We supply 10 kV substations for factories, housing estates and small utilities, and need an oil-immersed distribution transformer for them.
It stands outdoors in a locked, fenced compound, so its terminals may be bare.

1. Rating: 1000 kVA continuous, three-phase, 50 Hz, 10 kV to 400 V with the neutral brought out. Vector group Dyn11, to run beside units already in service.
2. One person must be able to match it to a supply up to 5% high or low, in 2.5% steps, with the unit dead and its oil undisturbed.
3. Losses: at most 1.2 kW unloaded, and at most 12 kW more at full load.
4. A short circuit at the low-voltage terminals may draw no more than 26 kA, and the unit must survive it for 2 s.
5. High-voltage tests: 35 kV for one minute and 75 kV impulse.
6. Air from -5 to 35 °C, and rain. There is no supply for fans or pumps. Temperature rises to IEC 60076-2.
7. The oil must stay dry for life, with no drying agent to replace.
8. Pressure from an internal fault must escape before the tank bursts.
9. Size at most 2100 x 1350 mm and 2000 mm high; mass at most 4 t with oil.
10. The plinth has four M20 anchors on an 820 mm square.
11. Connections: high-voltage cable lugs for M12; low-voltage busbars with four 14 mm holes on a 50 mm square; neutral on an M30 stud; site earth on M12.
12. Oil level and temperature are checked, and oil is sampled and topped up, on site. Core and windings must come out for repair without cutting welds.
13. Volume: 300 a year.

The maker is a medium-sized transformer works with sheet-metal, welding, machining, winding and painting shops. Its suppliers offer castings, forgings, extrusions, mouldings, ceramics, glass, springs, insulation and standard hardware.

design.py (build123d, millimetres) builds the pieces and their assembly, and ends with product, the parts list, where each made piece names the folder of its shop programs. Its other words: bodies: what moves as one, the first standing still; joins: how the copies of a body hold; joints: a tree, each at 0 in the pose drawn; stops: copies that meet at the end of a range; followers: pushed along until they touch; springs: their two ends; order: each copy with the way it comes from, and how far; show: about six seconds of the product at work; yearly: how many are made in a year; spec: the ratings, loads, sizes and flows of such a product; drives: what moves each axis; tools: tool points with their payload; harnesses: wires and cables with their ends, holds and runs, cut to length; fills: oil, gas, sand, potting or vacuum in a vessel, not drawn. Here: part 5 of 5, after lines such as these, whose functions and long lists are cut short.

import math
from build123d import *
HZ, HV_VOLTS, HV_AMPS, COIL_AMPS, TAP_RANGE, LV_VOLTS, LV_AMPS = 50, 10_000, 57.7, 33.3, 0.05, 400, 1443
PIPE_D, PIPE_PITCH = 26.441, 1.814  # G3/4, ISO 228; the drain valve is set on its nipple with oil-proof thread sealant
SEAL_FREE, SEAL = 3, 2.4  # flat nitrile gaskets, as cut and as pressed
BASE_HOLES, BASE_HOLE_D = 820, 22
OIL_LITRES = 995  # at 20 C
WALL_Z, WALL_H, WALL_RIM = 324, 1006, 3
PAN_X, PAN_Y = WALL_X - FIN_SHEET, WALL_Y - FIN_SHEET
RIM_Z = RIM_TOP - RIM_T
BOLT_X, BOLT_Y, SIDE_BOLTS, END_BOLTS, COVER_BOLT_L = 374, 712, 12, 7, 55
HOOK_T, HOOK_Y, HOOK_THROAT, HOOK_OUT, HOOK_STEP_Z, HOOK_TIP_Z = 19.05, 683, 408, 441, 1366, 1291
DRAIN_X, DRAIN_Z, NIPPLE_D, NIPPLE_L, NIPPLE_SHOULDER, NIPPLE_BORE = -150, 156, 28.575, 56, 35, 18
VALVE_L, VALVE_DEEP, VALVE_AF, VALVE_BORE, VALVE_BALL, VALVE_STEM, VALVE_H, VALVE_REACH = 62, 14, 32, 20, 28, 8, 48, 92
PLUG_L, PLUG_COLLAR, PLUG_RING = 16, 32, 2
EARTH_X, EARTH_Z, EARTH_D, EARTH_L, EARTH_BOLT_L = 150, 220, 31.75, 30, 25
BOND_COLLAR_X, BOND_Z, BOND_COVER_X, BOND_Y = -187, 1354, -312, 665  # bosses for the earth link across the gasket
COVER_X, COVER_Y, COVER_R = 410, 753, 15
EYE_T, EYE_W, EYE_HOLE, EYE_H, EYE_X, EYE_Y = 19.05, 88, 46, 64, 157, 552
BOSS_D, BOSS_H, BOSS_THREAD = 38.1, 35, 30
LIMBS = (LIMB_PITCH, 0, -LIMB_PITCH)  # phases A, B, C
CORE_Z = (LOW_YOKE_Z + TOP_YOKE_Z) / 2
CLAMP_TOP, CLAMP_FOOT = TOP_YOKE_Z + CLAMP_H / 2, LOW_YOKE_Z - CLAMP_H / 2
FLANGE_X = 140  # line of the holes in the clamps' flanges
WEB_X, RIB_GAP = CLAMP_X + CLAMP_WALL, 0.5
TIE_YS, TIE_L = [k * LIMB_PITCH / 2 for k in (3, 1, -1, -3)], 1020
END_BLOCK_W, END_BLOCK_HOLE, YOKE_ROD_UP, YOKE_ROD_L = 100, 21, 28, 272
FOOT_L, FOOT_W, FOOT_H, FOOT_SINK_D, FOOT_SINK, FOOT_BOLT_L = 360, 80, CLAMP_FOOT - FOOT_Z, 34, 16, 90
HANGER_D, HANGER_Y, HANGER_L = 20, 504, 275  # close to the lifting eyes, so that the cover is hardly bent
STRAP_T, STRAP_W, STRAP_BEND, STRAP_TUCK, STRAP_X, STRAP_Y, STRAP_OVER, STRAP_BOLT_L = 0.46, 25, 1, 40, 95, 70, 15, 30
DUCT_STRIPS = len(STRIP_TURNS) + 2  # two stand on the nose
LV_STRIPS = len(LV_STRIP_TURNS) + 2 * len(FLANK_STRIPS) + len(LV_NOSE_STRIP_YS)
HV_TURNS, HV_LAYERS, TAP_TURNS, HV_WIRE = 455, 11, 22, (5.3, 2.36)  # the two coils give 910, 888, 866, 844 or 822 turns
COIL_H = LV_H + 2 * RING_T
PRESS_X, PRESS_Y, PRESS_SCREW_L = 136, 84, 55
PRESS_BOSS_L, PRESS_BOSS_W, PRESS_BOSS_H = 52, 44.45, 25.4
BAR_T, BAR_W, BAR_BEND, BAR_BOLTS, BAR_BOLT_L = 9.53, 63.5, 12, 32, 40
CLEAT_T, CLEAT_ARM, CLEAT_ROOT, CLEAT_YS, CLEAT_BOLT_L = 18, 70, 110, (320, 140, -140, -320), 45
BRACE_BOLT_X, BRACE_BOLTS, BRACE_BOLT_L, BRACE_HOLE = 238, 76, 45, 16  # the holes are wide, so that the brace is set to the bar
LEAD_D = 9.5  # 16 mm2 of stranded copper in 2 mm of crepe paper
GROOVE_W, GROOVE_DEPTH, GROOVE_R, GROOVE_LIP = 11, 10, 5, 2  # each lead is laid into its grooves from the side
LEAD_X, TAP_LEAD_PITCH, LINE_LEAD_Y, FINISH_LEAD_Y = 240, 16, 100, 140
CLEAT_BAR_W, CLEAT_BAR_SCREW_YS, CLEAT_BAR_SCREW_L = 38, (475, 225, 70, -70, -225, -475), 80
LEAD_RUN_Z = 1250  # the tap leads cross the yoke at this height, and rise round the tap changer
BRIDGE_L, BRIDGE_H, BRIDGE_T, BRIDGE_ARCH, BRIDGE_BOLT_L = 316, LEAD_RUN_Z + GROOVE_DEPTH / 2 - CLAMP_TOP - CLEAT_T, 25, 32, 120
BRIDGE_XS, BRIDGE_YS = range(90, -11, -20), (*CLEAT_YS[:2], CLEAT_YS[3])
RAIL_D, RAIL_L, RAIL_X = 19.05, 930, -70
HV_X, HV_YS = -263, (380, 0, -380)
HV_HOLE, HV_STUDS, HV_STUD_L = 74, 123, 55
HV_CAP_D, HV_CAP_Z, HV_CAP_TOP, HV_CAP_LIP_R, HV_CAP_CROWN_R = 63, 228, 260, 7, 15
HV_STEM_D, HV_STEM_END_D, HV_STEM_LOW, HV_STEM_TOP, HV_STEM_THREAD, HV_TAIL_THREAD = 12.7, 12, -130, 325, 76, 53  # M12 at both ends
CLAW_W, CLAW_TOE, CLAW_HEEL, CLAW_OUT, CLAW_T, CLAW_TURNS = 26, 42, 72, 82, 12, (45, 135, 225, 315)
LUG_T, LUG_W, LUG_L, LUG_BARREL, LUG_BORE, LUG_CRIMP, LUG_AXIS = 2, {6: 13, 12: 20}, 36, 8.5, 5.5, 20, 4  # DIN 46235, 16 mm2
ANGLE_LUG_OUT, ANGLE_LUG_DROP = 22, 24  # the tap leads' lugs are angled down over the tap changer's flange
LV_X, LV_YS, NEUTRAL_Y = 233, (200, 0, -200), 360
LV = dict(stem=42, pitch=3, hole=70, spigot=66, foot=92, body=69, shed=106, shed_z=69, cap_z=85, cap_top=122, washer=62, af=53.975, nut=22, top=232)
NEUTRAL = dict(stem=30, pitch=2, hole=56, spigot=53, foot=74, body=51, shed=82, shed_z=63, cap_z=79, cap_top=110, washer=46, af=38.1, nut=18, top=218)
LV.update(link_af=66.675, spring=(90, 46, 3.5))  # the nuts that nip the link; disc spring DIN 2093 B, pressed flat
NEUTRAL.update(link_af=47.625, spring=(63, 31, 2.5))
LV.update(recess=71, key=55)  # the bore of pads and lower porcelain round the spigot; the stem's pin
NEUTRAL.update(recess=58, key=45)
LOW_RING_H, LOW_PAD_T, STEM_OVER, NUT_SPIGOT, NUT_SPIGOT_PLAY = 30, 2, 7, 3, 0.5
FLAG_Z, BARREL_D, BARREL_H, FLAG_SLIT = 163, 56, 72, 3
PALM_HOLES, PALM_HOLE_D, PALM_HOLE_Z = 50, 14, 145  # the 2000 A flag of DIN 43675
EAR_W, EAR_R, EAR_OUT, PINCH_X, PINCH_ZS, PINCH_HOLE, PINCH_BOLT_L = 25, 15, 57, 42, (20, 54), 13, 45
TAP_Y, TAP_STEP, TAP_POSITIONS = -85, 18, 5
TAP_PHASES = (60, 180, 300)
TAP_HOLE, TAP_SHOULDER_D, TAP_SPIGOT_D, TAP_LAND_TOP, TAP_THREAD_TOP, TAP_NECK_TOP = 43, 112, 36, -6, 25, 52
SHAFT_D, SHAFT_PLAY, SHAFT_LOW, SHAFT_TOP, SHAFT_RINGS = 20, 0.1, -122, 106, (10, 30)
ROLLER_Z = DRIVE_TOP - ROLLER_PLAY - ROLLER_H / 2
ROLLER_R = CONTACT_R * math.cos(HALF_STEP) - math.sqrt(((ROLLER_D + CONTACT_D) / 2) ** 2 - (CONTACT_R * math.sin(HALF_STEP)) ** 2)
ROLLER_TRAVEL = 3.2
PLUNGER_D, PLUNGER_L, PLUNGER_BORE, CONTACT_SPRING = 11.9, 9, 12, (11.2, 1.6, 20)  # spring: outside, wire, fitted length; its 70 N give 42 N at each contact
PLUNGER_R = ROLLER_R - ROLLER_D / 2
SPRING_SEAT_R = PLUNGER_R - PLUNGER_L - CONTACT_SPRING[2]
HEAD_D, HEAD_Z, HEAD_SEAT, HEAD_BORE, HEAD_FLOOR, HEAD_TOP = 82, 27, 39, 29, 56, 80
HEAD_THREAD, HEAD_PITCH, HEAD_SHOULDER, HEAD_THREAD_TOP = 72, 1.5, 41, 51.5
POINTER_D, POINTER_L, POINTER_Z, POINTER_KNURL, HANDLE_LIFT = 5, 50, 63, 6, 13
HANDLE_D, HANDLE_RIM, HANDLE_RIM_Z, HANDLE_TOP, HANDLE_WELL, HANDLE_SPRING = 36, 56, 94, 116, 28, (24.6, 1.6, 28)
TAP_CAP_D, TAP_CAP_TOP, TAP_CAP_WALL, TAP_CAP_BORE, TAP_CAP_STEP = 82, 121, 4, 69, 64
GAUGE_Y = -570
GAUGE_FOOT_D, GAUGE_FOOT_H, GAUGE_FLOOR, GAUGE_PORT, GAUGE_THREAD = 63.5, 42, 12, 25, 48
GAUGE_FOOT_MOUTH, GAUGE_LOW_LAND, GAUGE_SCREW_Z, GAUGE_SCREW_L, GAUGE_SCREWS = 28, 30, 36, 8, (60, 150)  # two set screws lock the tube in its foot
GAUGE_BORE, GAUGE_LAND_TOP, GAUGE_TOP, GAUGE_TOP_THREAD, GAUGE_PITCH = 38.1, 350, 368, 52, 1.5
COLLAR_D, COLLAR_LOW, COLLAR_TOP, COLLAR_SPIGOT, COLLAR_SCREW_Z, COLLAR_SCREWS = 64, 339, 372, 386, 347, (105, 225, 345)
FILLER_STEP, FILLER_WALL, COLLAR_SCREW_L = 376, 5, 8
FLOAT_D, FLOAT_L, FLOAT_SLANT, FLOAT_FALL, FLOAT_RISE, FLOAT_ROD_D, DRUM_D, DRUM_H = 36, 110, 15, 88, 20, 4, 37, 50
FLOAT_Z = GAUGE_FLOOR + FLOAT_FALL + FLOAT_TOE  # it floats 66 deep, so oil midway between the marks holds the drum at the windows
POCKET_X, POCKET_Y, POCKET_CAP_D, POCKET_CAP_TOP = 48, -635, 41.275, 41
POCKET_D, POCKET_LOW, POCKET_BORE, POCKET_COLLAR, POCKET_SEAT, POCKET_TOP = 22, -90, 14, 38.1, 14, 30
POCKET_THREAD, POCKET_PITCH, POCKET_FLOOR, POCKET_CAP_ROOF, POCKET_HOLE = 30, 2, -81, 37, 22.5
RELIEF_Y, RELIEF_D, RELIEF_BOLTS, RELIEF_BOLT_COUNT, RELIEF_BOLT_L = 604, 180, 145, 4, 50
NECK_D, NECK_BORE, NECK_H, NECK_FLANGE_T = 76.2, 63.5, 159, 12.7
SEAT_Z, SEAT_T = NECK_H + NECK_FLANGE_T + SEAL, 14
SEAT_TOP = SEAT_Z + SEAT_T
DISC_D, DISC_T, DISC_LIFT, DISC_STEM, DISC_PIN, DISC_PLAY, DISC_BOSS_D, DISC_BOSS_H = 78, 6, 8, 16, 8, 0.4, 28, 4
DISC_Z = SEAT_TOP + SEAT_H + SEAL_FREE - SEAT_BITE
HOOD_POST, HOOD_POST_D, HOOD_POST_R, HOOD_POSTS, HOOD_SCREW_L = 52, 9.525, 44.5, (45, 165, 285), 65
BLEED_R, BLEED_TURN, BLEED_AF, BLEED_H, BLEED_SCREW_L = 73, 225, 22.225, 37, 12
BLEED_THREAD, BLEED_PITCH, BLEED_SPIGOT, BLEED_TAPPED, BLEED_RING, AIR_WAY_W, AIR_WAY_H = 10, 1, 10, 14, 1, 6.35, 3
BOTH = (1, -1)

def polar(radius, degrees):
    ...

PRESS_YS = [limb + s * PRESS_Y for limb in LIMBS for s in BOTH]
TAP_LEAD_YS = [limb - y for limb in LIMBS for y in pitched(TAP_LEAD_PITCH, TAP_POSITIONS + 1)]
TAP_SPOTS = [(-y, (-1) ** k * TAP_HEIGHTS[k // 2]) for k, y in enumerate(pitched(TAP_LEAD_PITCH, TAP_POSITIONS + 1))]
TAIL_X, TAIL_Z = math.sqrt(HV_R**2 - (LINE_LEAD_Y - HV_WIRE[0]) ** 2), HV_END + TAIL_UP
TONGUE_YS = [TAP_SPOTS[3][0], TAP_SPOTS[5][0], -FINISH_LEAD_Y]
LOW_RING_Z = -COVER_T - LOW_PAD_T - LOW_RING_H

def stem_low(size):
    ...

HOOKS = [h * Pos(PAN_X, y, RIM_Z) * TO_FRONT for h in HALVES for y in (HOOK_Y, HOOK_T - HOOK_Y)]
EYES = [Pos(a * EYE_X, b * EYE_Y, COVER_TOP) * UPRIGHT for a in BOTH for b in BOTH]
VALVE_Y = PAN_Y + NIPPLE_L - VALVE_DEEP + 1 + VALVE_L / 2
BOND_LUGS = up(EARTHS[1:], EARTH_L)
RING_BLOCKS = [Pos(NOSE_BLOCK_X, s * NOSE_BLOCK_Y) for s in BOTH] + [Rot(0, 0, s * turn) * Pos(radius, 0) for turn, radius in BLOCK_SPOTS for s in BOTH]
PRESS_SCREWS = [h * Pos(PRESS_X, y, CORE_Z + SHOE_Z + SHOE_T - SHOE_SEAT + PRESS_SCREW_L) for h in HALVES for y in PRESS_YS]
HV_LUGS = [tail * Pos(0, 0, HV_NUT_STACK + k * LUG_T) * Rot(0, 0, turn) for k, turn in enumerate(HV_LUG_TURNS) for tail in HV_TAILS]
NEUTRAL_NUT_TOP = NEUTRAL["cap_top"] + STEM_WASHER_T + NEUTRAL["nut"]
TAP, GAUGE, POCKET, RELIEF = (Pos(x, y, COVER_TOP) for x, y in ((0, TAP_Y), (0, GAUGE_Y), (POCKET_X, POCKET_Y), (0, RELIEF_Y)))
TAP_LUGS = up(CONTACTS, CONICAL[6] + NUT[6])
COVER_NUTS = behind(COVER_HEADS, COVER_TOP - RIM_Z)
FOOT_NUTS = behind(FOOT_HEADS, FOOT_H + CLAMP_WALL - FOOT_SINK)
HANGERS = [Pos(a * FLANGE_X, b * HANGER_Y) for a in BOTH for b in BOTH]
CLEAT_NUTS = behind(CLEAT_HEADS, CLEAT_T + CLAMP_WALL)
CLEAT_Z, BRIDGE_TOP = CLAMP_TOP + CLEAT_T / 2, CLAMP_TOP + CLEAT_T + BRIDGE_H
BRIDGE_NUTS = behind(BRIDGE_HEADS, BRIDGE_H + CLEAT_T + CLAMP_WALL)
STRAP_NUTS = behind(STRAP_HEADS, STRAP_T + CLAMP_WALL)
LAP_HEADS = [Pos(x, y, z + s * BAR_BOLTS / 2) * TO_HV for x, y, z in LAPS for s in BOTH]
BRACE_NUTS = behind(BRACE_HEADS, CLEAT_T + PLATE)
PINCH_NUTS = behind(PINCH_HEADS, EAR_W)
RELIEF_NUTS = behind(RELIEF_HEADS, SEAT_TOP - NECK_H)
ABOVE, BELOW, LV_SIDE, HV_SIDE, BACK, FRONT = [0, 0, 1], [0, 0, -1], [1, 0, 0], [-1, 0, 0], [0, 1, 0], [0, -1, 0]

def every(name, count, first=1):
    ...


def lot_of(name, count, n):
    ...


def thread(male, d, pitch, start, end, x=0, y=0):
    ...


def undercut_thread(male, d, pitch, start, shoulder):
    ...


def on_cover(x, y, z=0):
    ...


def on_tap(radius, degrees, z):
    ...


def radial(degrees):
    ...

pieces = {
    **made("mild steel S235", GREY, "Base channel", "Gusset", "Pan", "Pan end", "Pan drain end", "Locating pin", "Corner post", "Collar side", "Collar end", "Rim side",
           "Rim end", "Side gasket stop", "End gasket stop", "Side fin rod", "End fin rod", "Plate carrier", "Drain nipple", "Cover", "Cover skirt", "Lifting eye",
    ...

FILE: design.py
for name, threads in {
    "Drain nipple": [undercut_thread(True, PIPE_D, PIPE_PITCH, NIPPLE_L, NIPPLE_SHOULDER)],
    "Earth boss": [thread(False, 12, 1.75, EARTH_L, 0)],
    "Hanger boss": [thread(False, HANGER_D, 2.5, 0, BOSS_H)],
    "Pressing boss": [thread(False, 16, 2, PRESS_BOSS_H, 0, PRESS_X - WEB_X)],
    "Drain plug": [thread(True, PIPE_D, PIPE_PITCH, -PLUG_RING, -PLUG_L)],
    "Drain valve body": [{**thread(False, PIPE_D, PIPE_PITCH, 0, 0), "from": [s * VALVE_L / 2, 0, 0], "to": [s * (VALVE_L / 2 - VALVE_DEEP), 0, 0]} for s in BOTH],
    "Claw stud": [thread(True, 10, 1.5, 10, HV_STUD_L)],
    "HV stem": [thread(True, 12, 1.75, HV_STEM_LOW, HV_STEM_LOW + HV_TAIL_THREAD), thread(True, 12, 1.75, HV_STEM_TOP, HV_STEM_TOP - HV_STEM_THREAD)],
    "LV stem": [thread(True, LV["stem"], LV["pitch"], LV["top"], LV["cap_top"] - 6), thread(True, LV["stem"], LV["pitch"], stem_low(LV), LOW_RING_Z + 2)],
    "Neutral stem": [thread(True, NEUTRAL["stem"], NEUTRAL["pitch"], NEUTRAL["top"], NEUTRAL["cap_top"] - 6), thread(True, NEUTRAL["stem"], NEUTRAL["pitch"], stem_low(NEUTRAL), LOW_RING_Z + 2)],
    "LV stem nut": [thread(False, LV["stem"], LV["pitch"], 0, LV["nut"])],
    "Tap neck nut": [thread(False, LV["stem"], LV["pitch"], 0, LV["nut"])],
    "Neutral stem nut": [thread(False, NEUTRAL["stem"], NEUTRAL["pitch"], 0, NEUTRAL["nut"])],
    "LV link nut": [thread(False, LV["stem"], LV["pitch"], -NUT_SPIGOT, LV["nut"])],
    "Neutral link nut": [thread(False, NEUTRAL["stem"], NEUTRAL["pitch"], 0, NEUTRAL["nut"])],
    "Terminal flag": [thread(False, LV["stem"], LV["pitch"], 0, BARREL_H)],
    "Tap base": [undercut_thread(True, LV["stem"], LV["pitch"], TAP_THREAD_TOP, TAP_LAND_TOP)],
    "Tap head": [undercut_thread(True, HEAD_THREAD, HEAD_PITCH, HEAD_THREAD_TOP, HEAD_SHOULDER)],
    "Tap cap": [undercut_thread(False, HEAD_THREAD, HEAD_PITCH, HEAD_SEAT + SEAL, TAP_CAP_STEP)],
    "Gauge foot": [undercut_thread(False, GAUGE_THREAD, GAUGE_PITCH, GAUGE_FOOT_MOUTH, GAUGE_FLOOR)],
    "Gauge tube": [undercut_thread(True, GAUGE_THREAD, GAUGE_PITCH, GAUGE_FLOOR + SEAL, GAUGE_LOW_LAND), undercut_thread(True, GAUGE_TOP_THREAD, GAUGE_PITCH, GAUGE_TOP, GAUGE_LAND_TOP)],
    "Gauge collar": [undercut_thread(False, GAUGE_TOP_THREAD, GAUGE_PITCH, GAUGE_LAND_TOP + 2, GAUGE_TOP), undercut_thread(True, GAUGE_THREAD, GAUGE_PITCH, COLLAR_SPIGOT, COLLAR_TOP)],
    "Filler cap": [undercut_thread(False, GAUGE_THREAD, GAUGE_PITCH, FILLER_STEP, COLLAR_SPIGOT + SEAL)],
    "Thermometer pocket": [undercut_thread(True, POCKET_THREAD, POCKET_PITCH, POCKET_TOP, POCKET_SEAT)],
    "Pocket cap": [undercut_thread(False, POCKET_THREAD, POCKET_PITCH, POCKET_SEAT, POCKET_CAP_ROOF)],
    "Relief seat": [thread(False, BLEED_THREAD, BLEED_PITCH, SEAT_T, AIR_WAY_H, *polar(BLEED_R, BLEED_TURN))],
    "Bleeder": [undercut_thread(True, BLEED_THREAD, BLEED_PITCH, -BLEED_SPIGOT, 0)],
}.items():
    pieces[name]["threads"] = threads


def joined(how, one, *others):
    return [[one, other, how] for other in others]


CLAMP_FITTINGS = ([*every("Hanger rib", 2), *every("Brace bracket", 2), *lot_of("Pressing boss", len(PRESS_YS), 1)],
                  [*every("Hanger rib", 2, 3), *lot_of("Pressing boss", len(PRESS_YS), 2)])
joins = [
    # Yoke clamps: MAG seams along web and flanges
    *[seam for n, clamp in enumerate(every("Lower clamp", 2) + every("Upper clamp", 2), 1) for seam in joined("weld", clamp, *lot_of("Clamp stiffener", len(TIE_YS), n))],
    *joined("weld", "Upper clamp-1", *CLAMP_FITTINGS[0]),
    *joined("weld", "Upper clamp-2", *CLAMP_FITTINGS[1]),
    # Tank and cover: MAG seams, oil-tight where they bound the oil. Insert and earth bosses take a stainless filler; the studs are drawn-arc welded. The lifting hooks are welded through their full thickness.
    *joined("weld", "Pan-1", *every("Base channel", 2), *every("Gusset", 4), "Pan end-1", "Pan drain end-1", *every("Locating pin", 2), *every("Corner post", 4), *every("Side fin wall", 2)),
    *joined("weld", "Pan-1", *every("Pan knee", 4), *every("Side frame bar", 2), *every("Corner strip", 4)),
    *joined("weld", "Pan drain end-1", "Drain nipple-1", "Earth boss-1", "End frame bar-1", "End fin wall-1", "Corner post-1", "Corner post-4"),
    *joined("weld", "Collar end-1", "Earth boss-2"),
    *joined("weld", "Pan end-1", "End frame bar-2", "End fin wall-2", "Corner post-2", "Corner post-3"),
    *joined("weld", "Side fin wall-1", "Plate carrier-1"),
    *joined("weld", "Cover-1", "Cover insert-1", "Cover skirt-1", *every("Lifting eye", 4), *every("Hanger boss", 4), *every("Claw stud", 12), "Gauge foot-1", "Thermometer pocket-1", "Relief neck-1"),
    *joined("weld", "Cover-1", "Earth boss-3", "Tap key pin-1"),
    *joined("weld", "Relief neck-1", "Relief flange-1"),
    # Oil-proof adhesive
    *[[tube, stem, "glue"] for tube, stem in zip(every("HV stem tube", 3), every("HV stem", 3))],
    *[[f"{kind} lower porcelain-{n}", f"{kind} pad-{k}", "glue"] for kind, count in (("LV", 3), ("Neutral", 1)) for n in range(1, count + 1) for k in (n, n + count)],
    *joined("glue", "Cover gasket-1", *every("Rim side", 2), *every("Rim end", 2)),
    *joined("glue", "Lead rail-1", *every("Lead bridge", 3)),
    *joined("glue", "Float rod-1", "Float-1", "Level drum-1"),
    *joined("glue", "Relief disc-1", "Relief seal-1"),
    *joined("glue", "Filler cap-1", "Filler gasket-1"),
    *joined("glue", "Cover-1", "Warning plate-1"),
    *joined("glue", "Tap head-1", "Tap cap gasket-1"),
    *joined("press", "Drive pin-1", "Drive plate-1", "Tap shaft-1"),  # the slotted pin springs against its hole
    *[[f"{kind} stem pin-{n}", f"{kind} stem-{n}", "press"] for kind, count in (("HV", 3), ("LV", 3), ("Neutral", 1)) for n in range(1, count + 1)],
    *joined("press", "Tap handle-1", "Pointer pin-1"),  # knurled
    *[[flag, stem, "clamp"] for flag, stem in zip(every("Terminal flag", 3), every("LV stem", 3))],  # the pinch bolts draw the slit barrel shut
]
for n, *walls in ((1, (1, 2), (1, 4)), (2, (3, 4), (2, 3))):
    side_corners, end_corners = ([f"Corner {kind}-{k}" for kind in ("post", "strip") for k in corners] for corners in walls)
    hooks = every("Lifting hook", 2, 2 * n - 1)
    joins += [
        *joined("weld", f"Base channel-{n}", *every("Gusset", 2, 2 * n - 1)),
        *joined("weld", f"Side frame bar-{n}", *every("Pan knee", 2, 2 * n - 1), *every("End frame bar", 2)),
        *joined("weld", f"Collar side-{n}", *side_corners, *every("Collar end", 2), *hooks),
        *joined("weld", f"Collar end-{n}", *end_corners),
        *joined("weld", f"Rim side-{n}", f"Collar side-{n}", *every("Rim end", 2), f"Side gasket stop-{n}", f"Side gasket keeper-{n}", *hooks),
        *joined("weld", f"Rim end-{n}", f"Collar end-{n}", f"End gasket stop-{n}", f"End gasket keeper-{n}"),
        *joined("weld", f"Side fin wall-{n}", f"Collar side-{n}", *side_corners),
        *joined("weld", f"End fin wall-{n}", f"Collar end-{n}", *end_corners),
        *[[bar, f"{kind} fin wall-{n}", "weld"] for kind in ("Side", "End") for bar in every(f"{kind} fin rod", 2, 2 * n - 1)],  # a flare weld at each fin
        *joined("glue", f"Core foot-{n}", *lot_of("Foot pad", 2, n)),
        *joined("glue", f"Clamp liner-{2 * n - 1}", *lot_of("End block", 2, n)),
        *[[band, clamp, "glue"] for band in lot_of("Yoke band", 2, n) for clamp in every(("Lower clamp", "Upper clamp")[n - 1], 2)],  # by the tape's resin, cured in drying
        *joined("glue", f"Phase barrier-{n}", *every("Pressure ring", 2, n), *every("Pressure ring", 2, n + 3)),
    ]
for n, limb in enumerate(("Outer limb-1", "Centre limb-1", "Outer limb-2"), 1):
    # Coils: the bars are TIG-welded to the foil. The paper's resin bonds what is wound in, and rings and blocks are glued.
    top_blocks = lot_of("Top block", len(RING_BLOCKS), n)
    joins += [
        *joined("weld", f"LV coil-{n}", f"Start bar-{n}", f"Finish bar-{n}"),
        *joined("glue", f"LV coil-{n}", f"Core tube-{n}", *lot_of("LV duct strip", LV_STRIPS, n)),
        *joined("glue", f"Core tube-{n}", f"Bar bed-{n}", f"Bar bed-{n + 3}"),
        *[join for k in (n, n + 3) for join in joined("glue", f"LV end insulation-{k}", f"LV coil-{n}", f"Pressure ring-{k}")],
        *joined("glue", f"Barrier tube-{n}", *lot_of("Duct strip", DUCT_STRIPS, n), f"Pressure ring-{n}"),
        *joined("glue", f"HV upper coil-{n}", f"Barrier tube-{n}", *lot_of("HV duct strip", DUCT_STRIPS, n), f"Middle ring-{n}", f"Edge ring-{n + 3}"),
        *joined("glue", f"HV lower coil-{n}", f"Barrier tube-{n}", *lot_of("HV duct strip", DUCT_STRIPS, n + 3), f"Middle ring-{n}", f"Edge ring-{n}"),
        *[[f"Edge ring-{k}", f"Coil shim-{k}", "glue"] for k in (n, n + 3)],
        *joined("glue", f"Pressure ring-{n}", *lot_of("Pressure block", len(RING_BLOCKS), n)),
        *joined("glue", f"Pressure ring-{n + 3}", *top_blocks),
        *[[shoe, top_blocks[k], "glue"] for shoe, first in zip(lot_of("Pressing shoe", 4, n), (0, 1, 4, 5)) for k in (first, first + 2)],
        *joined("glue", limb, *lot_of("Limb wedge", 2, n)),
        *[[laid, driven, "glue"] for laid, driven in zip(lot_of("Limb wedge", 2, n), lot_of("Limb wedge", 2, n + 3))],
    ]


def put(copies, way=None, travel=0):
    step = {"put": [copies] if isinstance(copies, str) else copies}
    return {**step, "from": way, "travel": travel} if way else step


def wound(copy):
    return {"put": [copy], "in_place": "wound"}


def group(name, steps, way, travel):
    return [{"group": name, "steps": steps}, put("@" + name, way, travel)]

def reached(copies, places, way, travel):
    """Each comes in from the nearest side, and then onto its bolt."""
    def side(spot):
        return (LV_SIDE if spot.X > 0 else HV_SIDE) if abs(spot.X) >= min(abs(spot.Y) / 4, FLANGE_X) and abs(spot.Y) < BOLT_Y - 1 else BACK if spot.Y > 0 else FRONT

    lots = [(out, [copy for copy, place in zip(copies, places) if side(place.position) == out]) for out in (LV_SIDE, HV_SIDE, BACK, FRONT)]
    return [{"put": lot, "path": [[travel * v for v in way], [150 * v for v in out]]} for out, lot in lots if lot]


def bolted(name, way, length, places, tight=False, locked=False):
    """Washers and bolts from one side, washers and nuts from the other; tight: these have no straight way in; locked: a thin nut follows."""
    count, back = len(places), [-v for v in way]
    steps = [put(every(f"{name} washer", count), way, 30), put(every(f"{name} bolt", count), way, length + 30)]
    nuts = ("nut", "lock nut") if locked else ("nut",)
    for copies in (every(f"{name} washer", count, count + 1), *[every(f"{name} {kind}", count) for kind in nuts]):
        steps += reached(copies, places, back, 32) if tight else [put(copies, back, 32)]
    return steps


def lapped(first, count, *further):
    """Bolts of the bar joints; further: their way out from behind the bars."""
    return [*[{"put": every(f"Bar {name}", count, first), "path": [[-BAR_BOLT_L, 0, 0], *further]} for name in ("washer", "bolt")],
            put(every("Bar washer", count, first + len(LAP_HEADS)), LV_SIDE, 30), put(every("Bar nut", count, first), LV_SIDE, 30)]


def clamped_yoke(level, clamp, ribs=((), ())):
    """level: 0 for the bottom yoke, 1 for the top one; ribs: what each clamp has welded in beside its stiffeners."""
    a, b = 4 * level + 1, 4 * level + 9
    lv, hv = ([put(f"{clamp}-{n}"), put([*lot_of("Clamp stiffener", len(TIE_YS), 2 * level + n), *ribs[n - 1]], way, 70)] for n, way in ((1, LV_SIDE), (2, HV_SIDE)))
    return [put(f"Clamp liner-{2 * level + 1}", ABOVE, 1100), put(lot_of("End block", 2, level + 1), HV_SIDE, 250), put(f"Clamp liner-{2 * level + 2}", HV_SIDE, 150),
            *group(f"{clamp.lower()}, LV side", lv, ABOVE, 1100), *group(f"{clamp.lower()}, HV side", hv, HV_SIDE, 150),
            put(every("Yoke rod", 4, a), HV_SIDE, YOKE_ROD_L),
            *[put(every(f"Yoke {name}", 4, first), way, 60) for first, way in ((a, LV_SIDE), (b, HV_SIDE)) for name in ("washer", "nut", "lock nut")],
            *map(wound, lot_of("Yoke band", 2, level + 1))]


def coil(n):
    """Each winding is wound in place, over the duct strips that are laid in as it grows; the bars are welded to the foil on the winder's table, clear of the paper.
    The mandrel is turned end for end between the two HV coils. The phase is dried and cured under a press before its shims are chosen."""
    return group(f"coil {n}", [
        put(f"Core tube-{n}"), put([f"Bar bed-{n}", f"Bar bed-{n + 3}"], LV_SIDE, 40), put(f"Start bar-{n}", LV_SIDE, 100),
        put(lot_of("LV duct strip", LV_STRIPS, n), BELOW, COIL_H), wound(f"LV coil-{n}"), put(f"Finish bar-{n}", LV_SIDE, 100),
        wound(f"LV end insulation-{n}"), wound(f"LV end insulation-{n + 3}"), put(lot_of("Duct strip", DUCT_STRIPS, n), BELOW, COIL_H), wound(f"Barrier tube-{n}"),
        put(f"Edge ring-{n + 3}", BELOW, COIL_H), put(lot_of("HV duct strip", DUCT_STRIPS, n), BELOW, COIL_H), wound(f"HV upper coil-{n}"),
        put(f"Middle ring-{n}", BELOW, COIL_H), put(lot_of("HV duct strip", DUCT_STRIPS, n + 3), BELOW, COIL_H), wound(f"HV lower coil-{n}"),
        put(f"Edge ring-{n}", BELOW, 60), put(f"Coil shim-{n}", BELOW, 40), put(f"Coil shim-{n + 3}", ABOVE, 320),
        put(f"Pressure ring-{n}", BELOW, 40), put(f"Pressure ring-{n + 3}", ABOVE, 320),
        put(lot_of("Pressure block", len(RING_BLOCKS), n), BELOW, 20), put(lot_of("Top block", len(RING_BLOCKS), n), ABOVE, 300), put(lot_of("Pressing shoe", 4, n), ABOVE, 300),
    ], ABOVE, 900)


def pressing_screw(n, place):
    """With its lock nut run up, it comes in between the clamp's flanges."""
    name = f"pressing screw {n}"
    return [{"group": name, "steps": [put(f"Pressing screw-{n}"), put(f"Pressing lock nut-{n}", BELOW, PRESS_SCREW_L)]},
            {"put": ["@" + name], "path": [[0, 0, 42], [math.copysign(150, place.position.X), 0, 0]]}]


def lv_bushings(kind, count, link):
    def of(name, lot=0):
        return every(f"{kind} {name}", count, count * lot + 1)

    def stem(n):
        """The pin is driven on the bench, before any porcelain is near."""
        padded = [put(f"{kind} lower porcelain-{n}"), put(f"{kind} pad-{n}", ABOVE, 10), put(f"{kind} pad-{n + count}", BELOW, 10)]
        return group(f"{kind} stem {n}", [put(f"{kind} stem-{n}"), put(f"{kind} stem pin-{n}", BACK, 60), *group(f"{kind} lower ring {n}", padded, ABOVE, 300),
                                          put(f"{kind} thrust washer-{n}", BELOW, 90), put(f"{kind} link nut-{n}", BELOW, 90)], BELOW, 300)

    return [put(of("gasket"), ABOVE, 20), put(of("porcelain"), ABOVE, 40), *[step for n in range(1, count + 1) for step in stem(n)], put(of("stem seal"), ABOVE, 160),
            put(of("porcelain cap"), ABOVE, 160), put(of("stem washer"), ABOVE, 120), put(of("stem nut"), ABOVE, 120), put(every(link, count), BELOW, 70),
            put(of("link washer"), BELOW, 150), put(of("spring washer"), BELOW, 150), put(of("link nut", 1), BELOW, 150)]


tank = [
    put(every("Base channel", 2)), put("Pan-1", ABOVE, 50), put(every("Gusset", 2), BACK, 50), put(every("Gusset", 2, 3), FRONT, 50),
    put("Pan end-1", FRONT, 40), put("Pan drain end-1", BACK, 40), put(every("Locating pin", 2), ABOVE, 250), put(["Drain nipple-1", "Earth boss-1"], BACK, 30),
    put(every("Pan knee", 4), ABOVE, 250), put(every("Side frame bar", 2), ABOVE, 30), put(every("End frame bar", 2), ABOVE, 30),
    put(every("Corner post", 4), ABOVE, 30), put(every("Collar side", 2), ABOVE, 30), put(every("Collar end", 2), ABOVE, 100), put("Earth boss-2", BACK, 30),
    put(every("Rim side", 2), ABOVE, 30), put(every("Rim end", 2), ABOVE, 30),
    *[put(every(f"{kind} gasket {name}", 2), ABOVE, 20) for name in ("stop", "keeper") for kind in ("Side", "End")],
    *[step for kind, n, way in (("Side", 1, LV_SIDE), ("Side", 2, HV_SIDE), ("End", 1, BACK), ("End", 2, FRONT))
      for step in (put(f"{kind} fin wall-{n}", way, 150), put(every(f"{kind} fin rod", 2, 2 * n - 1), way, 20))],
    put(every("Corner strip", 2), LV_SIDE, 30), put(every("Corner strip", 2, 3), HV_SIDE, 30),
    put(every("Lifting hook", 2), LV_SIDE, 80), put(every("Lifting hook", 2, 3), HV_SIDE, 80), put("Plate carrier-1", LV_SIDE, 20),
]
tap_changer = [
    put("Tap base-1"), put(every("Fixed contact", 18), BELOW, 40), put(every("Contact washer", 18), ABOVE, 25), put(every("Contact nut", 18), ABOVE, 25),
    put(every("Tap lead lug", 18), ABOVE, 40), put(every("Tap lead washer", 18), ABOVE, 25), put(every("Tap lead nut", 18), ABOVE, 25),  # each lug comes crimped on its lead
    *group("tap rotor", [
        put("Drive plate-1"),
        *[put(f"Contact {name}-{n}", radial(turn), 55) for n, turn in enumerate(TAP_PHASES, 1) for name in ("spring", "plunger", "roller")],
        put("Drive lid-1", ABOVE, 10), put(every("Lid screw", 3), ABOVE, 15), put("Tap shaft-1", ABOVE, 45), put("Drive pin-1", LV_SIDE, 90),
        put(every("Shaft O ring", 2), ABOVE, 100),
    ], BELOW, 220),
    put("Shaft circlip-1", ABOVE, 60), put("Tap gasket-1", ABOVE, 120),
]
cover = [
    put("Cover-1"), put("Cover insert-1", ABOVE, 20), put("Cover skirt-1", ABOVE, 50), put(every("Hanger boss", 4), BELOW, 40), put("Tap key pin-1", BELOW, 40),
    put(every("Claw stud", 12), ABOVE, 20), put("Thermometer pocket-1", ABOVE, 100), put("Gauge foot-1", ABOVE, 20), put(every("Lifting eye", 4), ABOVE, 20),
    put("Earth boss-3", ABOVE, 20), put("Relief neck-1", ABOVE, 20), put("Relief flange-1", ABOVE, 20),
    *group("tap changer", tap_changer, BELOW, 150),
    put("Tap neck nut-1", ABOVE, 110), put("Tap head-1", ABOVE, 90), put("Head set screw-1", BACK, 30), put("Head set screw-2", FRONT, 30),
    put("Tap handle-1", ABOVE, 50), put("Pointer pin-1", LV_SIDE, 55), put("Handle spring-1", ABOVE, 40),
    put("Handle washer-1", ABOVE, 20), put("Handle lock washer-1", ABOVE, 20), put("Handle screw-1", ABOVE, 30),
    put(every("HV gasket", 3), ABOVE, 60), put(every("HV porcelain", 3), ABOVE, 140),
    *[{"put": every("Bushing claw", 12)[k::4], "path": [[0, 0, 31], [*polar(60, turn), 0]]} for k, turn in enumerate(CLAW_TURNS)],
    put(every("Claw washer", 12), ABOVE, 20), put(every("Claw nut", 12), ABOVE, 20),
    *[step for n in (1, 2, 3) for step in group(f"HV stem {n}", [put(f"HV stem-{n}"), put(f"HV stem pin-{n}", BACK, 40), put(f"HV stem tube-{n}", ABOVE, 400)], BELOW, 420)],
    put(every("HV stem seal", 3), ABOVE, 100), put(every("HV porcelain cap", 3), ABOVE, 100),
    put(every("HV stem washer", 3), ABOVE, 70), put(every("HV stem nut", 3), ABOVE, 70),
    put(every("HV tail disc", 3), BELOW, 60), put(every("HV stem washer", 3, 4), BELOW, 60), put(every("HV stem nut", 3, 4), BELOW, 60),
    *lv_bushings("LV", 3, "Phase link"), *lv_bushings("Neutral", 1, "Neutral link"),
    put(every("Hanger rod", 4), BELOW, 40), put(every("Hanger lock nut", 8), BELOW, HANGER_L), put(every("Hanger nut", 4), BELOW, 70), put(every("Hanger washer", 4), BELOW, 60),
]
OVER_THE_BRACE, TO_THE_END = ([0, -35, 0], [0, 0, 125], [0, -35, 0], [250, 0, 0]), [0, 450, 0]
active_part = [
    put(every("Foot pad", 4)), put(every("Core foot", 2), ABOVE, 20), put("Bottom yoke-1", ABOVE, 60), put("Centre limb-1", ABOVE, 120), put(every("Outer limb", 2), ABOVE, 220),
    *clamped_yoke(0, "Lower clamp"), *bolted("Foot", BELOW, FOOT_BOLT_L, FOOT_NUTS, tight=True, locked=True),
    put(every("Limb wedge", 6)[::2], LV_SIDE, 30), put(every("Limb wedge", 6)[1::2], HV_SIDE, 30),
    *coil(1), *coil(2), *coil(3), put(every("Limb wedge", 6, 7), ABOVE, 900), put(every("Phase barrier", 2), ABOVE, 900),
    put("Top yoke-1", ABOVE, 280), *clamped_yoke(1, "Upper clamp", CLAMP_FITTINGS),
    put(every("Tie rod", 8), ABOVE, TIE_L), *[put(every(f"Tie {name}", 8, first), way, 35) for first, way in ((9, BELOW), (1, ABOVE)) for name in ("washer", "nut", "lock nut")],
    *[step for n, place in enumerate(PRESS_SCREWS, 1) for step in pressing_screw(n, place)],
    put("Earth strap-1", ABOVE, 80), *bolted("Strap", ABOVE, STRAP_BOLT_L, STRAP_NUTS, tight=True, locked=True),
    put(["LV cleat-1", "HV cleat-1"], ABOVE, 110), *bolted("Cleat", ABOVE, CLEAT_BOLT_L, CLEAT_NUTS, tight=True, locked=True),
    put(every("Lead bridge", 3), ABOVE, 110), *bolted("Bridge", ABOVE, BRIDGE_BOLT_L, BRIDGE_NUTS, tight=True, locked=True),
    *group("star bar", [put("Star bar-1"), put("Bar brace-1", BACK, 200), put("Bar brace-2", FRONT, 200)], LV_SIDE, 130),
    *lapped(1, 2, TO_THE_END), *lapped(3, 4, *OVER_THE_BRACE), *bolted("Brace", FRONT, BRACE_BOLT_L, BRACE_NUTS),
    put("Neutral bar-1", ABOVE, 250), *lapped(7, 2, [-25, 0, 0], TO_THE_END), put(every("Offset bar", 2), ABOVE, 80), *lapped(11, 4, [0, 0, 100]),
    *group("cover", cover, ABOVE, 300),
    *reached(every("Hanger washer", 4, 5), HANGERS, BELOW, 40), *reached(every("Hanger nut", 4, 5), HANGERS, BELOW, 32),
    *lapped(9, 2, TO_THE_END), *lapped(15, 6, [-500, 0, 0]), put("Lead rail-1", BACK, RAIL_L + 200),
    put(every("HV lead lug", 3), BELOW, 40), put(every("HV lead lug", 3, 4), BELOW, 40),
    *[put(every(f"HV lead {name}", 3), BELOW, 36) for name in ("washer", "spring washer", "nut")],
    put("HV cleat bar-1", HV_SIDE, 150), put(every("Cleat bar screw", len(CLEAT_BAR_SCREW_YS)), HV_SIDE, 150),
    {"put": every("Cleat bar nut", len(CLEAT_BAR_SCREW_YS)), "path": [[14, 0, 0], [0, 0, -40], [-150, 0, 0]]},
]
EARTH_STACK = ("washer", "lock washer", "bolt")
fittings = [
    put("Gauge foot gasket-1", ABOVE, 40), put("Gauge tube-1", ABOVE, 40), *[put(f"Gauge set screw-{n}", radial(turn), 12) for n, turn in enumerate(GAUGE_SCREWS, 1)],
    put("Gauge gasket-1", ABOVE, 150), put("Gauge glass-1", ABOVE, 150),
    *group("float", [put("Float rod-1"), put("Float-1", BELOW, 120), put("Level drum-1", ABOVE, 150)], ABOVE, 320),
    put("Gauge gasket-2", ABOVE, 25), put("Gauge collar-1", ABOVE, 40), *[put(f"Collar screw-{n}", radial(turn), 10) for n, turn in enumerate(COLLAR_SCREWS, 1)],
    put("Relief gasket-1", ABOVE, 20),
    *group("relief valve", [
        put("Relief seat-1"), put("Bleeder sealing ring-1", ABOVE, 10), put("Bleeder-1", ABOVE, 15), put("Bleed sealing ring-1", ABOVE, 10), put("Bleed screw-1", ABOVE, 15),
        *group("relief disc", [put("Relief disc-1"), put("Relief seal-1", BELOW, 10)], ABOVE, 20),
        put("Relief spring-1", ABOVE, 50), put(every("Hood post", 3), ABOVE, 20), put("Relief hood-1", ABOVE, 60), put(every("Hood screw", 3), ABOVE, 70),
    ], ABOVE, 20),
    *bolted("Relief", ABOVE, RELIEF_BOLT_L, [RELIEF.inverse() * place for place in RELIEF_NUTS], tight=True),
    put(["Drain valve body-1", "Drain valve lever-1"], BACK, 30), put("Drain sealing ring-1", BACK, 10), put("Drain plug-1", BACK, 25),
    put("Earth link lug-1", BACK, 60), *[put(every(f"Earth {name}", 2), BACK, 60) for name in EARTH_STACK],
    put("Earth link lug-2", ABOVE, 30), *[put(f"Earth {name}-3", ABOVE, 30) for name in EARTH_STACK],
    *group("filler cap", [put("Filler cap-1"), put("Filler gasket-1", BELOW, 35)], ABOVE, 35),
    put("Pocket cap-1", ABOVE, 30), put("Tap cap gasket-1", ABOVE, 90), put("Tap cap-1", ABOVE, 90),
    put(every("Terminal flag", 3), ABOVE, 80), *bolted("Pinch", FRONT, PINCH_BOLT_L, PINCH_NUTS),
    put(every("HV terminal washer", 3), ABOVE, 60), put(every("HV terminal washer", 3, 4), ABOVE, 60), put(every("HV terminal nut", 3), ABOVE, 60),
    put("Neutral stem nut-2", ABOVE, 100), put("Neutral stem nut-3", ABOVE, 80), put([*every("HV stud sleeve", 3), "Neutral stud sleeve-1"], ABOVE, 100),
    put("Rating plate-1", LV_SIDE, 20), put(every("Plate screw", 4), LV_SIDE, 15), put("Warning plate-1", ABOVE, 20),
]


# Circuits. Supply: 10 kV, 57.7 A, three phases, at the HV stems A, B and C. Each stem feeds the start of its upper coil, and the start of the
# lower coil goes to the next stem: X to B, Y to C, Z to A (delta, 33.3 A). Seen from above, the way from A runs anticlockwise through the upper coil
# (start to tap) and on anticlockwise through the overturned lower one (tap to start): 433 + 433 turns on the middle tap. The LV foil runs the same way
# from its start bar, so the output leads by 30 degrees (Dyn11).
# Three taps of each coil go to the tap changer, whose roller bridges one of the upper coil's with one of the lower coil's.
# Output: 400 V, 1443 A, by the start bars and links to the flags; the finish bars meet on the star bar, which feeds the neutral.
# The lugs are crimped on the bench. Each lead is laid into its open grooves and packed there with crepe tape; its end is welded to its coil's tap and wrapped.
# The unit has no fuse of its own: the HV fuses or breaker of its substation protect it.
LEAD = "1x16 stranded copper lead, crepe-paper covered, 12 kV in oil"
LINK_X, LINK_TAPE_YS = -272, (-300, 0, 300)
LINK_LIFT, LINK_BOW, LINK_TURN, LINK_LANDING, LINK_RISE = 55, 25, 35, 190, 60  # the links bow outward, clear of the other leads
LEAD_LENGTHS = {  # from hold to hold
    "A2": (471, 231, 269, 180, 261), "A3": (496, 231, 233, 180, 234), "A4": (349, 231, 197, 180, 211),
    "A5": (131, 488, 231, 161, 180, 196), "A6": (226, 231, 125, 180, 190), "A7": (254, 488, 231, 86, 180, 194),
    "B2": (471, 302), "B3": (496, 289), "B4": (349, 286),
    "B5": (131, 488, 293), "B6": (226, 308), "B7": (254, 488, 328),
    "C2": (471, 231, 86, 204), "C3": (496, 231, 125, 200), "C4": (349, 231, 161, 206),
    "C5": (131, 488, 231, 197, 221), "C6": (226, 231, 233, 244), "C7": (254, 488, 231, 269, 271),
    "A": (216, 220), "B": (216, 195), "C": (216, 176),
    "X": (271, 488, 362), "Y": (271, 488, 337), "Z": (271, 488, 336, 300, 300, 340),
}
leads = {"name": "HV leads", "after": "HV lead lug-6", "ends": {}, "holds": {}, "runs": [], "cables": []}


def hold(name, spot, along, **by):
    leads["holds"][name] = {**by, "at": spot, "along": along}
    return name


def lead(name, net, phase, tap, y, end, *way):
    """From a coil's tap or start (y, z from the limb's middle) up through the cleat at y, then by way of points and holds to its terminal."""
    on = f"HV {'upper' if tap[1] > 0 else 'lower'} coil-{phase + 1}"
    leads["ends"].update({f"{name}_coil": {"on": on, "by": "weld", "at": [-LEAD_X, LIMBS[phase] + tap[0], CORE_Z + tap[1]], "out": ABOVE}, name: end})
    tongue = [hold(f"{name}_ring", [-LEAD_X, y, CORE_Z], ABOVE, by="tape", on=f"Middle ring-{phase + 1}")] if y - LIMBS[phase] in TONGUE_YS else []
    stations = [f"{name}_coil", *tongue, hold(f"{name}_cleat", [-LEAD_X, y, CLEAT_Z], ABOVE, by="HV cleat-1"), *way]
    lengths = iter(LEAD_LENGTHS[name])
    via = [item for station in stations for item in ([station, next(lengths)] if isinstance(station, str) else [station])]
    leads["runs"].append([*via, name])
    leads["cables"].append({"kind": LEAD, "d": LEAD_D, "from": f"{name}_coil", "to": name, "cores": [[net, "1", "1", "brown", COIL_AMPS]]})


def crimped(lug, place, stud, size, barrel=Pos(LUG_L, 0, LUG_AXIS)):
    mouth = Plane(place * barrel)
    return {"on": stud, "drawn": lug, "by": f"ring M{size}", "at": list(mouth.origin), "out": list(mouth.x_dir)}


def stem_lug(phase, lot):
    return crimped(f"HV lead lug-{3 * lot + phase + 1}", HV_LUGS[3 * lot + phase], f"HV stem-{phase + 1}", 12)


for k, y in enumerate(TAP_LEAD_YS):
    phase, n = divmod(k, 6)
    tap = f"{'ABC'[phase]}{n + 2}"
    lug = crimped(f"Tap lead lug-{k + 1}", TAP_LUGS[k], f"Fixed contact-{k + 1}", 6, Pos(ANGLE_LUG_OUT, 0, -ANGLE_LUG_DROP) * Rot(0, 90, 0))
    drop_x, drop_y, _ = lug["at"]
    across = []
    if phase != 1:  # the outer phases' leads cross the rail, pass through the bridges and fan out behind them
        x, way, passed = (BRIDGE_XS[-1 - n], BACK, (3,)) if phase else (BRIDGE_XS[n], FRONT, (1, 2))
        rail = hold(f"{tap}_rail", [RAIL_X, y, LEAD_RUN_Z], LV_SIDE, by="tape", on="Lead rail-1")
        across = [rail, [x, y, LEAD_RUN_Z], *[hold(f"{tap}_bridge_{b}", [x, BRIDGE_YS[b - 1], LEAD_RUN_Z], way, by="tape", on=f"Lead bridge-{b}") for b in passed]]
    lead(tap, tap, phase, (TAP_SPOTS[n][0], TAP_SPOTS[n][1] + HV_WIRE[0] / 2), y, lug, [-LEAD_X, y, LEAD_RUN_Z], *across, [drop_x, drop_y, LEAD_RUN_Z])
for phase, (start, finish) in enumerate(("AX", "BY", "CZ")):
    following = (phase + 1) % 3
    y, lug = LIMBS[phase] + LINE_LEAD_Y, stem_lug(phase, 0)
    lead(start, start, phase, (LINE_LEAD_Y, TAIL_Z), y, lug, [-LEAD_X, y, lug["at"][2]])
    y, lug = LIMBS[phase] - FINISH_LEAD_Y, stem_lug(following, 1)
    _, lug_y, z = lug["at"]
    way = [[LINK_X - LINK_BOW, y - LINK_TURN, z]]
    if finish == "Z":  # the long link of the delta lies on the cleat
        low = CLAMP_TOP + CLEAT_T + GROOVE_DEPTH / 2
        tapes = [hold(f"link_{n}", [LINK_X, spot, low], BACK, by="tape", on="HV cleat bar-1", after="HV cleat bar-1") for n, spot in enumerate(LINK_TAPE_YS)]
        way = [[-LEAD_X, y, low + LINK_LIFT], [LINK_X - LINK_BOW, y + LINK_TURN, low + LINK_LIFT], [LINK_X, y + LINK_LANDING, low], *tapes,
               [LINK_X, lug_y + LINK_RISE, low], [LINK_X - LINK_BOW, lug_y + LINK_RISE, z]]
    lead(finish, "ABC"[following], phase, (-LINE_LEAD_Y, HV_WIRE[1] - TAIL_Z), y, lug, *way)

# The earth link bonds the cover, and with it core and clamps, to the tank; a fault's current goes by the 34 cover bolts
BOND_L, BOND_OUT = 310, COVER_Y + 35
bond_ends = {name: crimped(f"Earth link lug-{n}", BOND_LUGS[n - 1], f"Earth bolt-{n + 1}", 12) for n, name in enumerate(("tank", "cover"), 1)}
bond_way = [[BOND_COVER_X, bond_ends["tank"]["at"][1], BOND_Z], [BOND_COVER_X, BOND_OUT, BOND_Z], [BOND_COVER_X, BOND_OUT, bond_ends["cover"]["at"][2]]]
bond = {"name": "Earth link", "after": "Earth link lug-2", "ends": bond_ends, "runs": [{"via": ["tank", BOND_L, *bond_way, "cover"], "dressed": True}],
        "wires": [["PE", "tank.1", "cover.1", "16 mm2 green-yellow"]]}


def joint(name, kind, spot, axis, travel, on="tank", **more):
    return {"name": name, "type": kind, "on": on, "moves": name, "at": spot, "axis": axis, "range": travel, **more}


def slung(name, places, seat, newtons):
    return [{"on": f"{name}-{n}", "newtons": newtons, "way": ABOVE, "at": list((place * seat).position)} for n, place in enumerate(places, 1)]


HOOK_SEAT, EYE_SEAT = Pos((HOOK_THROAT - PAN_X) / 2, WALL_Z + WALL_H - RIM_Z, HOOK_T / 2), Pos(0, EYE_H + EYE_HOLE / 2)
TAP_CAP_OFF, FILLER_OFF, PLUG_OFF = 360 * 75, 360 * 20, 360 * 12
TAP_OPEN = {"tap cap": TAP_CAP_OFF, "tap handle": HANDLE_LIFT}
SLEEVES = {f"HV sleeve {n}": (f"HV stud sleeve-{n}", on_cover(HV_X, y, HV_CAP_TOP)) for n, y in enumerate(HV_YS, 1)}
SLEEVES["neutral sleeve"] = ("Neutral stud sleeve-1", on_cover(LV_X, NEUTRAL_Y, NEUTRAL_NUT_TOP))

product = {
    "name": "Sealed oil-immersed distribution transformer, 1000 kVA",
    "yearly": 300,
    "pieces": pieces,
    "bodies": {
        "tank": ["Pan-1"],
        "tap shaft": ["Tap shaft-1", *every("Shaft O ring", 2), "Shaft circlip-1", "Drive plate-1", "Drive pin-1", "Drive lid-1", *every("Lid screw", 3),
                      *every("Contact spring", 3), "Handle spring-1", "Handle washer-1", "Handle screw-1"],
        "tap handle": ["Tap handle-1", "Pointer pin-1"],
        **{f"{part} {n}": [f"Contact {part}-{n}"] for part in ("roller", "plunger") for n in (1, 2, 3)},
        "tap cap": ["Tap cap-1"],
        "filler cap": ["Filler cap-1", "Filler gasket-1"],
        "pocket cap": ["Pocket cap-1"],
        "float": ["Float-1", "Float rod-1", "Level drum-1"],
        "relief disc": ["Relief disc-1", "Relief seal-1"],
        "drain lever": ["Drain valve lever-1"],
        "drain plug": ["Drain plug-1"],
        **{name: [copy] for name, (copy, _) in SLEEVES.items()},
    },
    "joins": joins,
    "joints": [
        joint("tap cap", "screw", on_tap(0, 0, HEAD_SEAT), ABOVE, [0, TAP_CAP_OFF], pitch=HEAD_PITCH, comes_out=True),
        joint("tap shaft", "hinge", on_tap(0, 0, 0), ABOVE, [-2 * TAP_STEP, 2 * TAP_STEP], after=TAP_OPEN, holds_by=["Pointer pin-1", "Tap head-1"]),
        joint("tap handle", "slide", on_tap(0, 0, POINTER_Z), ABOVE, [0, HANDLE_LIFT], on="tap shaft", after={"tap cap": TAP_CAP_OFF}),
        *[joint(f"{part} {n}", "slide", on_tap(radius, turn, ROLLER_Z), radial(turn), [-ROLLER_TRAVEL, 0], on="tap shaft")
          for part, radius in (("roller", ROLLER_R), ("plunger", PLUNGER_R)) for n, turn in enumerate(TAP_PHASES, 1)],
        joint("filler cap", "screw", on_cover(0, GAUGE_Y, COLLAR_TOP), ABOVE, [0, FILLER_OFF], pitch=GAUGE_PITCH, comes_out=True),
        joint("pocket cap", "screw", on_cover(POCKET_X, POCKET_Y, POCKET_SEAT), ABOVE, [0, 360 * 9], pitch=POCKET_PITCH, comes_out=True),
        joint("float", "slide", on_cover(0, GAUGE_Y, FLOAT_Z), ABOVE, [-FLOAT_FALL, FLOAT_RISE], holds_by="load"),
        joint("relief disc", "slide", on_cover(0, RELIEF_Y, DISC_Z), ABOVE, [0, DISC_LIFT]),
        joint("drain lever", "hinge", [DRAIN_X, VALVE_Y, DRAIN_Z], ABOVE, [0, 90], holds_by=["Drain valve lever-1", "Drain valve body-1"]),
        joint("drain plug", "screw", [DRAIN_X, VALVE_Y + VALVE_L / 2, DRAIN_Z], BACK, [0, PLUG_OFF], pitch=PIPE_PITCH, comes_out=True),
        *[joint(name, "slide", spot, ABOVE, [0, 100], loose=True) for name, (_, spot) in SLEEVES.items()],
    ],
    "stops": [
        *[{"joint": "tap shaft", "at": s * 2 * TAP_STEP, "between": ["Pointer pin-1", "Tap head-1"]} for s in BOTH],
        {"joint": "tap handle", "at": 0, "between": ["Tap handle-1", "Tap head-1"]},
        {"joint": "tap handle", "at": HANDLE_LIFT, "between": ["Pointer pin-1", "Tap shaft-1"]},
        {"joint": "float", "at": -FLOAT_FALL, "between": ["Float-1", "Gauge foot-1"]},
        {"joint": "float", "at": FLOAT_RISE, "between": ["Float rod-1", "Filler cap-1"]},
        {"joint": "relief disc", "at": 0, "between": ["Relief seal-1", "Relief seat-1"]},
        {"joint": "relief disc", "at": DISC_LIFT, "between": ["Relief disc-1", "Relief hood-1"]},
    ],
    "followers": [
        *[{"joint": f"roller {n}", "between": [f"Contact roller-{n}", *every("Fixed contact", 6, 6 * n - 5)], "toward": 1} for n in (1, 2, 3)],
        *[{"joint": f"plunger {n}", "between": [f"Contact plunger-{n}", f"Contact roller-{n}"], "toward": 1} for n in (1, 2, 3)],
    ],
    "springs": [
        *[{"copy": f"Contact spring-{n}", "from": ["tap shaft", on_tap(SPRING_SEAT_R, turn, ROLLER_Z)], "to": [f"plunger {n}", on_tap(PLUNGER_R - PLUNGER_L, turn, ROLLER_Z)]}
          for n, turn in enumerate(TAP_PHASES, 1)],
        {"copy": "Handle spring-1", "from": ["tap handle", on_tap(0, 0, SHAFT_TOP - HANDLE_SPRING[2])], "to": ["tap shaft", on_tap(0, 0, SHAFT_TOP)]},
        {"copy": "Relief spring-1", "from": ["relief disc", on_cover(0, RELIEF_Y, DISC_Z + DISC_T)], "to": ["tank", on_cover(0, RELIEF_Y, SEAT_TOP + HOOD_POST)]},
    ],
    "harnesses": [leads, bond],
    "drives": [],  # nothing is driven
    "tools": [],
    "fills": [{"in": "Pan-1", "of": "mineral oil", "litres": OIL_LITRES}],
    # Weldments are painted before anything is fitted; the active part is dried and tightened again before it goes in, and the oil is filled under vacuum
    "order": [*tank, put("Cover gasket-1", ABOVE, 20), *group("active part", active_part, ABOVE, 1320), *bolted("Cover", ABOVE, COVER_BOLT_L, COVER_NUTS, tight=True), *fittings],
    "show": [
        {"move": {"tap cap": TAP_CAP_OFF}, "seconds": 1},
        {"move": {"tap handle": HANDLE_LIFT}, "seconds": 0.4},
        {"move": {"tap shaft": 2 * TAP_STEP}, "seconds": 0.5},
        {"move": {"tap shaft": -2 * TAP_STEP}, "seconds": 0.9},
        {"move": {"tap handle": 0}, "seconds": 0.4},
        {"move": {"filler cap": FILLER_OFF, "drain plug": PLUG_OFF}, "seconds": 0.6},
        {"move": {"drain lever": 90, "float": -FLOAT_FALL}, "seconds": 0.7},
        {"move": {"drain lever": 0, "float": 0}, "seconds": 0.6},
        {"move": {"filler cap": 0, "drain plug": 0, "float": FLOAT_RISE}, "seconds": 0.6},
        {"move": {"relief disc": DISC_LIFT}, "seconds": 0.3},
        {"move": {"relief disc": 0, "float": 0}, "seconds": 0.4},
    ],
    "spec": {
        "size": [1870, 1185, 1810],
        "grams": 3_100_000,
        "volts": HV_VOLTS, "amps": HV_AMPS, "hz": HZ, "bil_kv": 75,  # HV side; the LV side gives 400 V and 1443 A
        "ka": 26,  # at the LV terminals, for 2 s
        "watts_lost": 11_850, "cooling": "ONAN", "ip": "IP00", "use": "outdoor",  # the bushings are bare
        "swap": {"pull": ABOVE, "grip": "Lifting eye-1", "release": "cover bolts", "live": False, "tools": True},  # cover, core and coils lift out as one
        "mates": [
            ["Cover-1", "tank hole 24/250", on_cover(HV_X, 0), ABOVE],
            ["HV porcelain-2", "bushing 24/250", on_cover(HV_X, 0), ABOVE],
            ["Cover insert-1", "tank hole 1/2000", on_cover(LV_X, 0), ABOVE],
            ["LV porcelain-2", "bushing 1/2000", on_cover(LV_X, 0), ABOVE],
            ["Cover insert-1", "tank hole 1/1250", on_cover(LV_X, NEUTRAL_Y), ABOVE],
            ["Neutral porcelain-1", "bushing 1/1250", on_cover(LV_X, NEUTRAL_Y), ABOVE],
            ["HV stem-2", "stud M12"],
            ["Terminal flag-2", f"holes {PALM_HOLES}"],
            ["Earth boss-1", "M12"],
            ["Drain valve body-1", "G3/4"],
            ["Base channel-1", f"holes {BASE_HOLES}"],
        ],
        "loads": [
            {"in": "Pan-1", "bar": 0.35},  # 0.25 at the relief valve, and 0.1 of oil head at the fins' foot
            *slung("Lifting hook", HOOKS, HOOK_SEAT, 16_500),  # two of the four bear the whole unit
            *slung("Lifting eye", EYES, EYE_SEAT, 9_500),  # two of the four bear cover, core and coils
        ],
        "flows": [
            {"of": "mineral oil", "bar": 0.35, "in": [DRAIN_X, PAN_Y + 5, DRAIN_Z], "out": [DRAIN_X, VALVE_Y + VALVE_L / 2 - VALVE_DEEP - 1, DRAIN_Z],
             "open": {"drain lever": 90}, "shut": {"drain lever": 0}, "bore": 15},
            {"of": "mineral oil", "bar": 0.25, "in": on_cover(0, RELIEF_Y, NECK_H), "out": on_cover(0, RELIEF_Y + HOOD_POST_R + 2, DISC_Z),
             "open": {"relief disc": DISC_LIFT}, "shut": {"relief disc": 0}, "bore": DISC_LIFT - 2},
        ],
    },
}
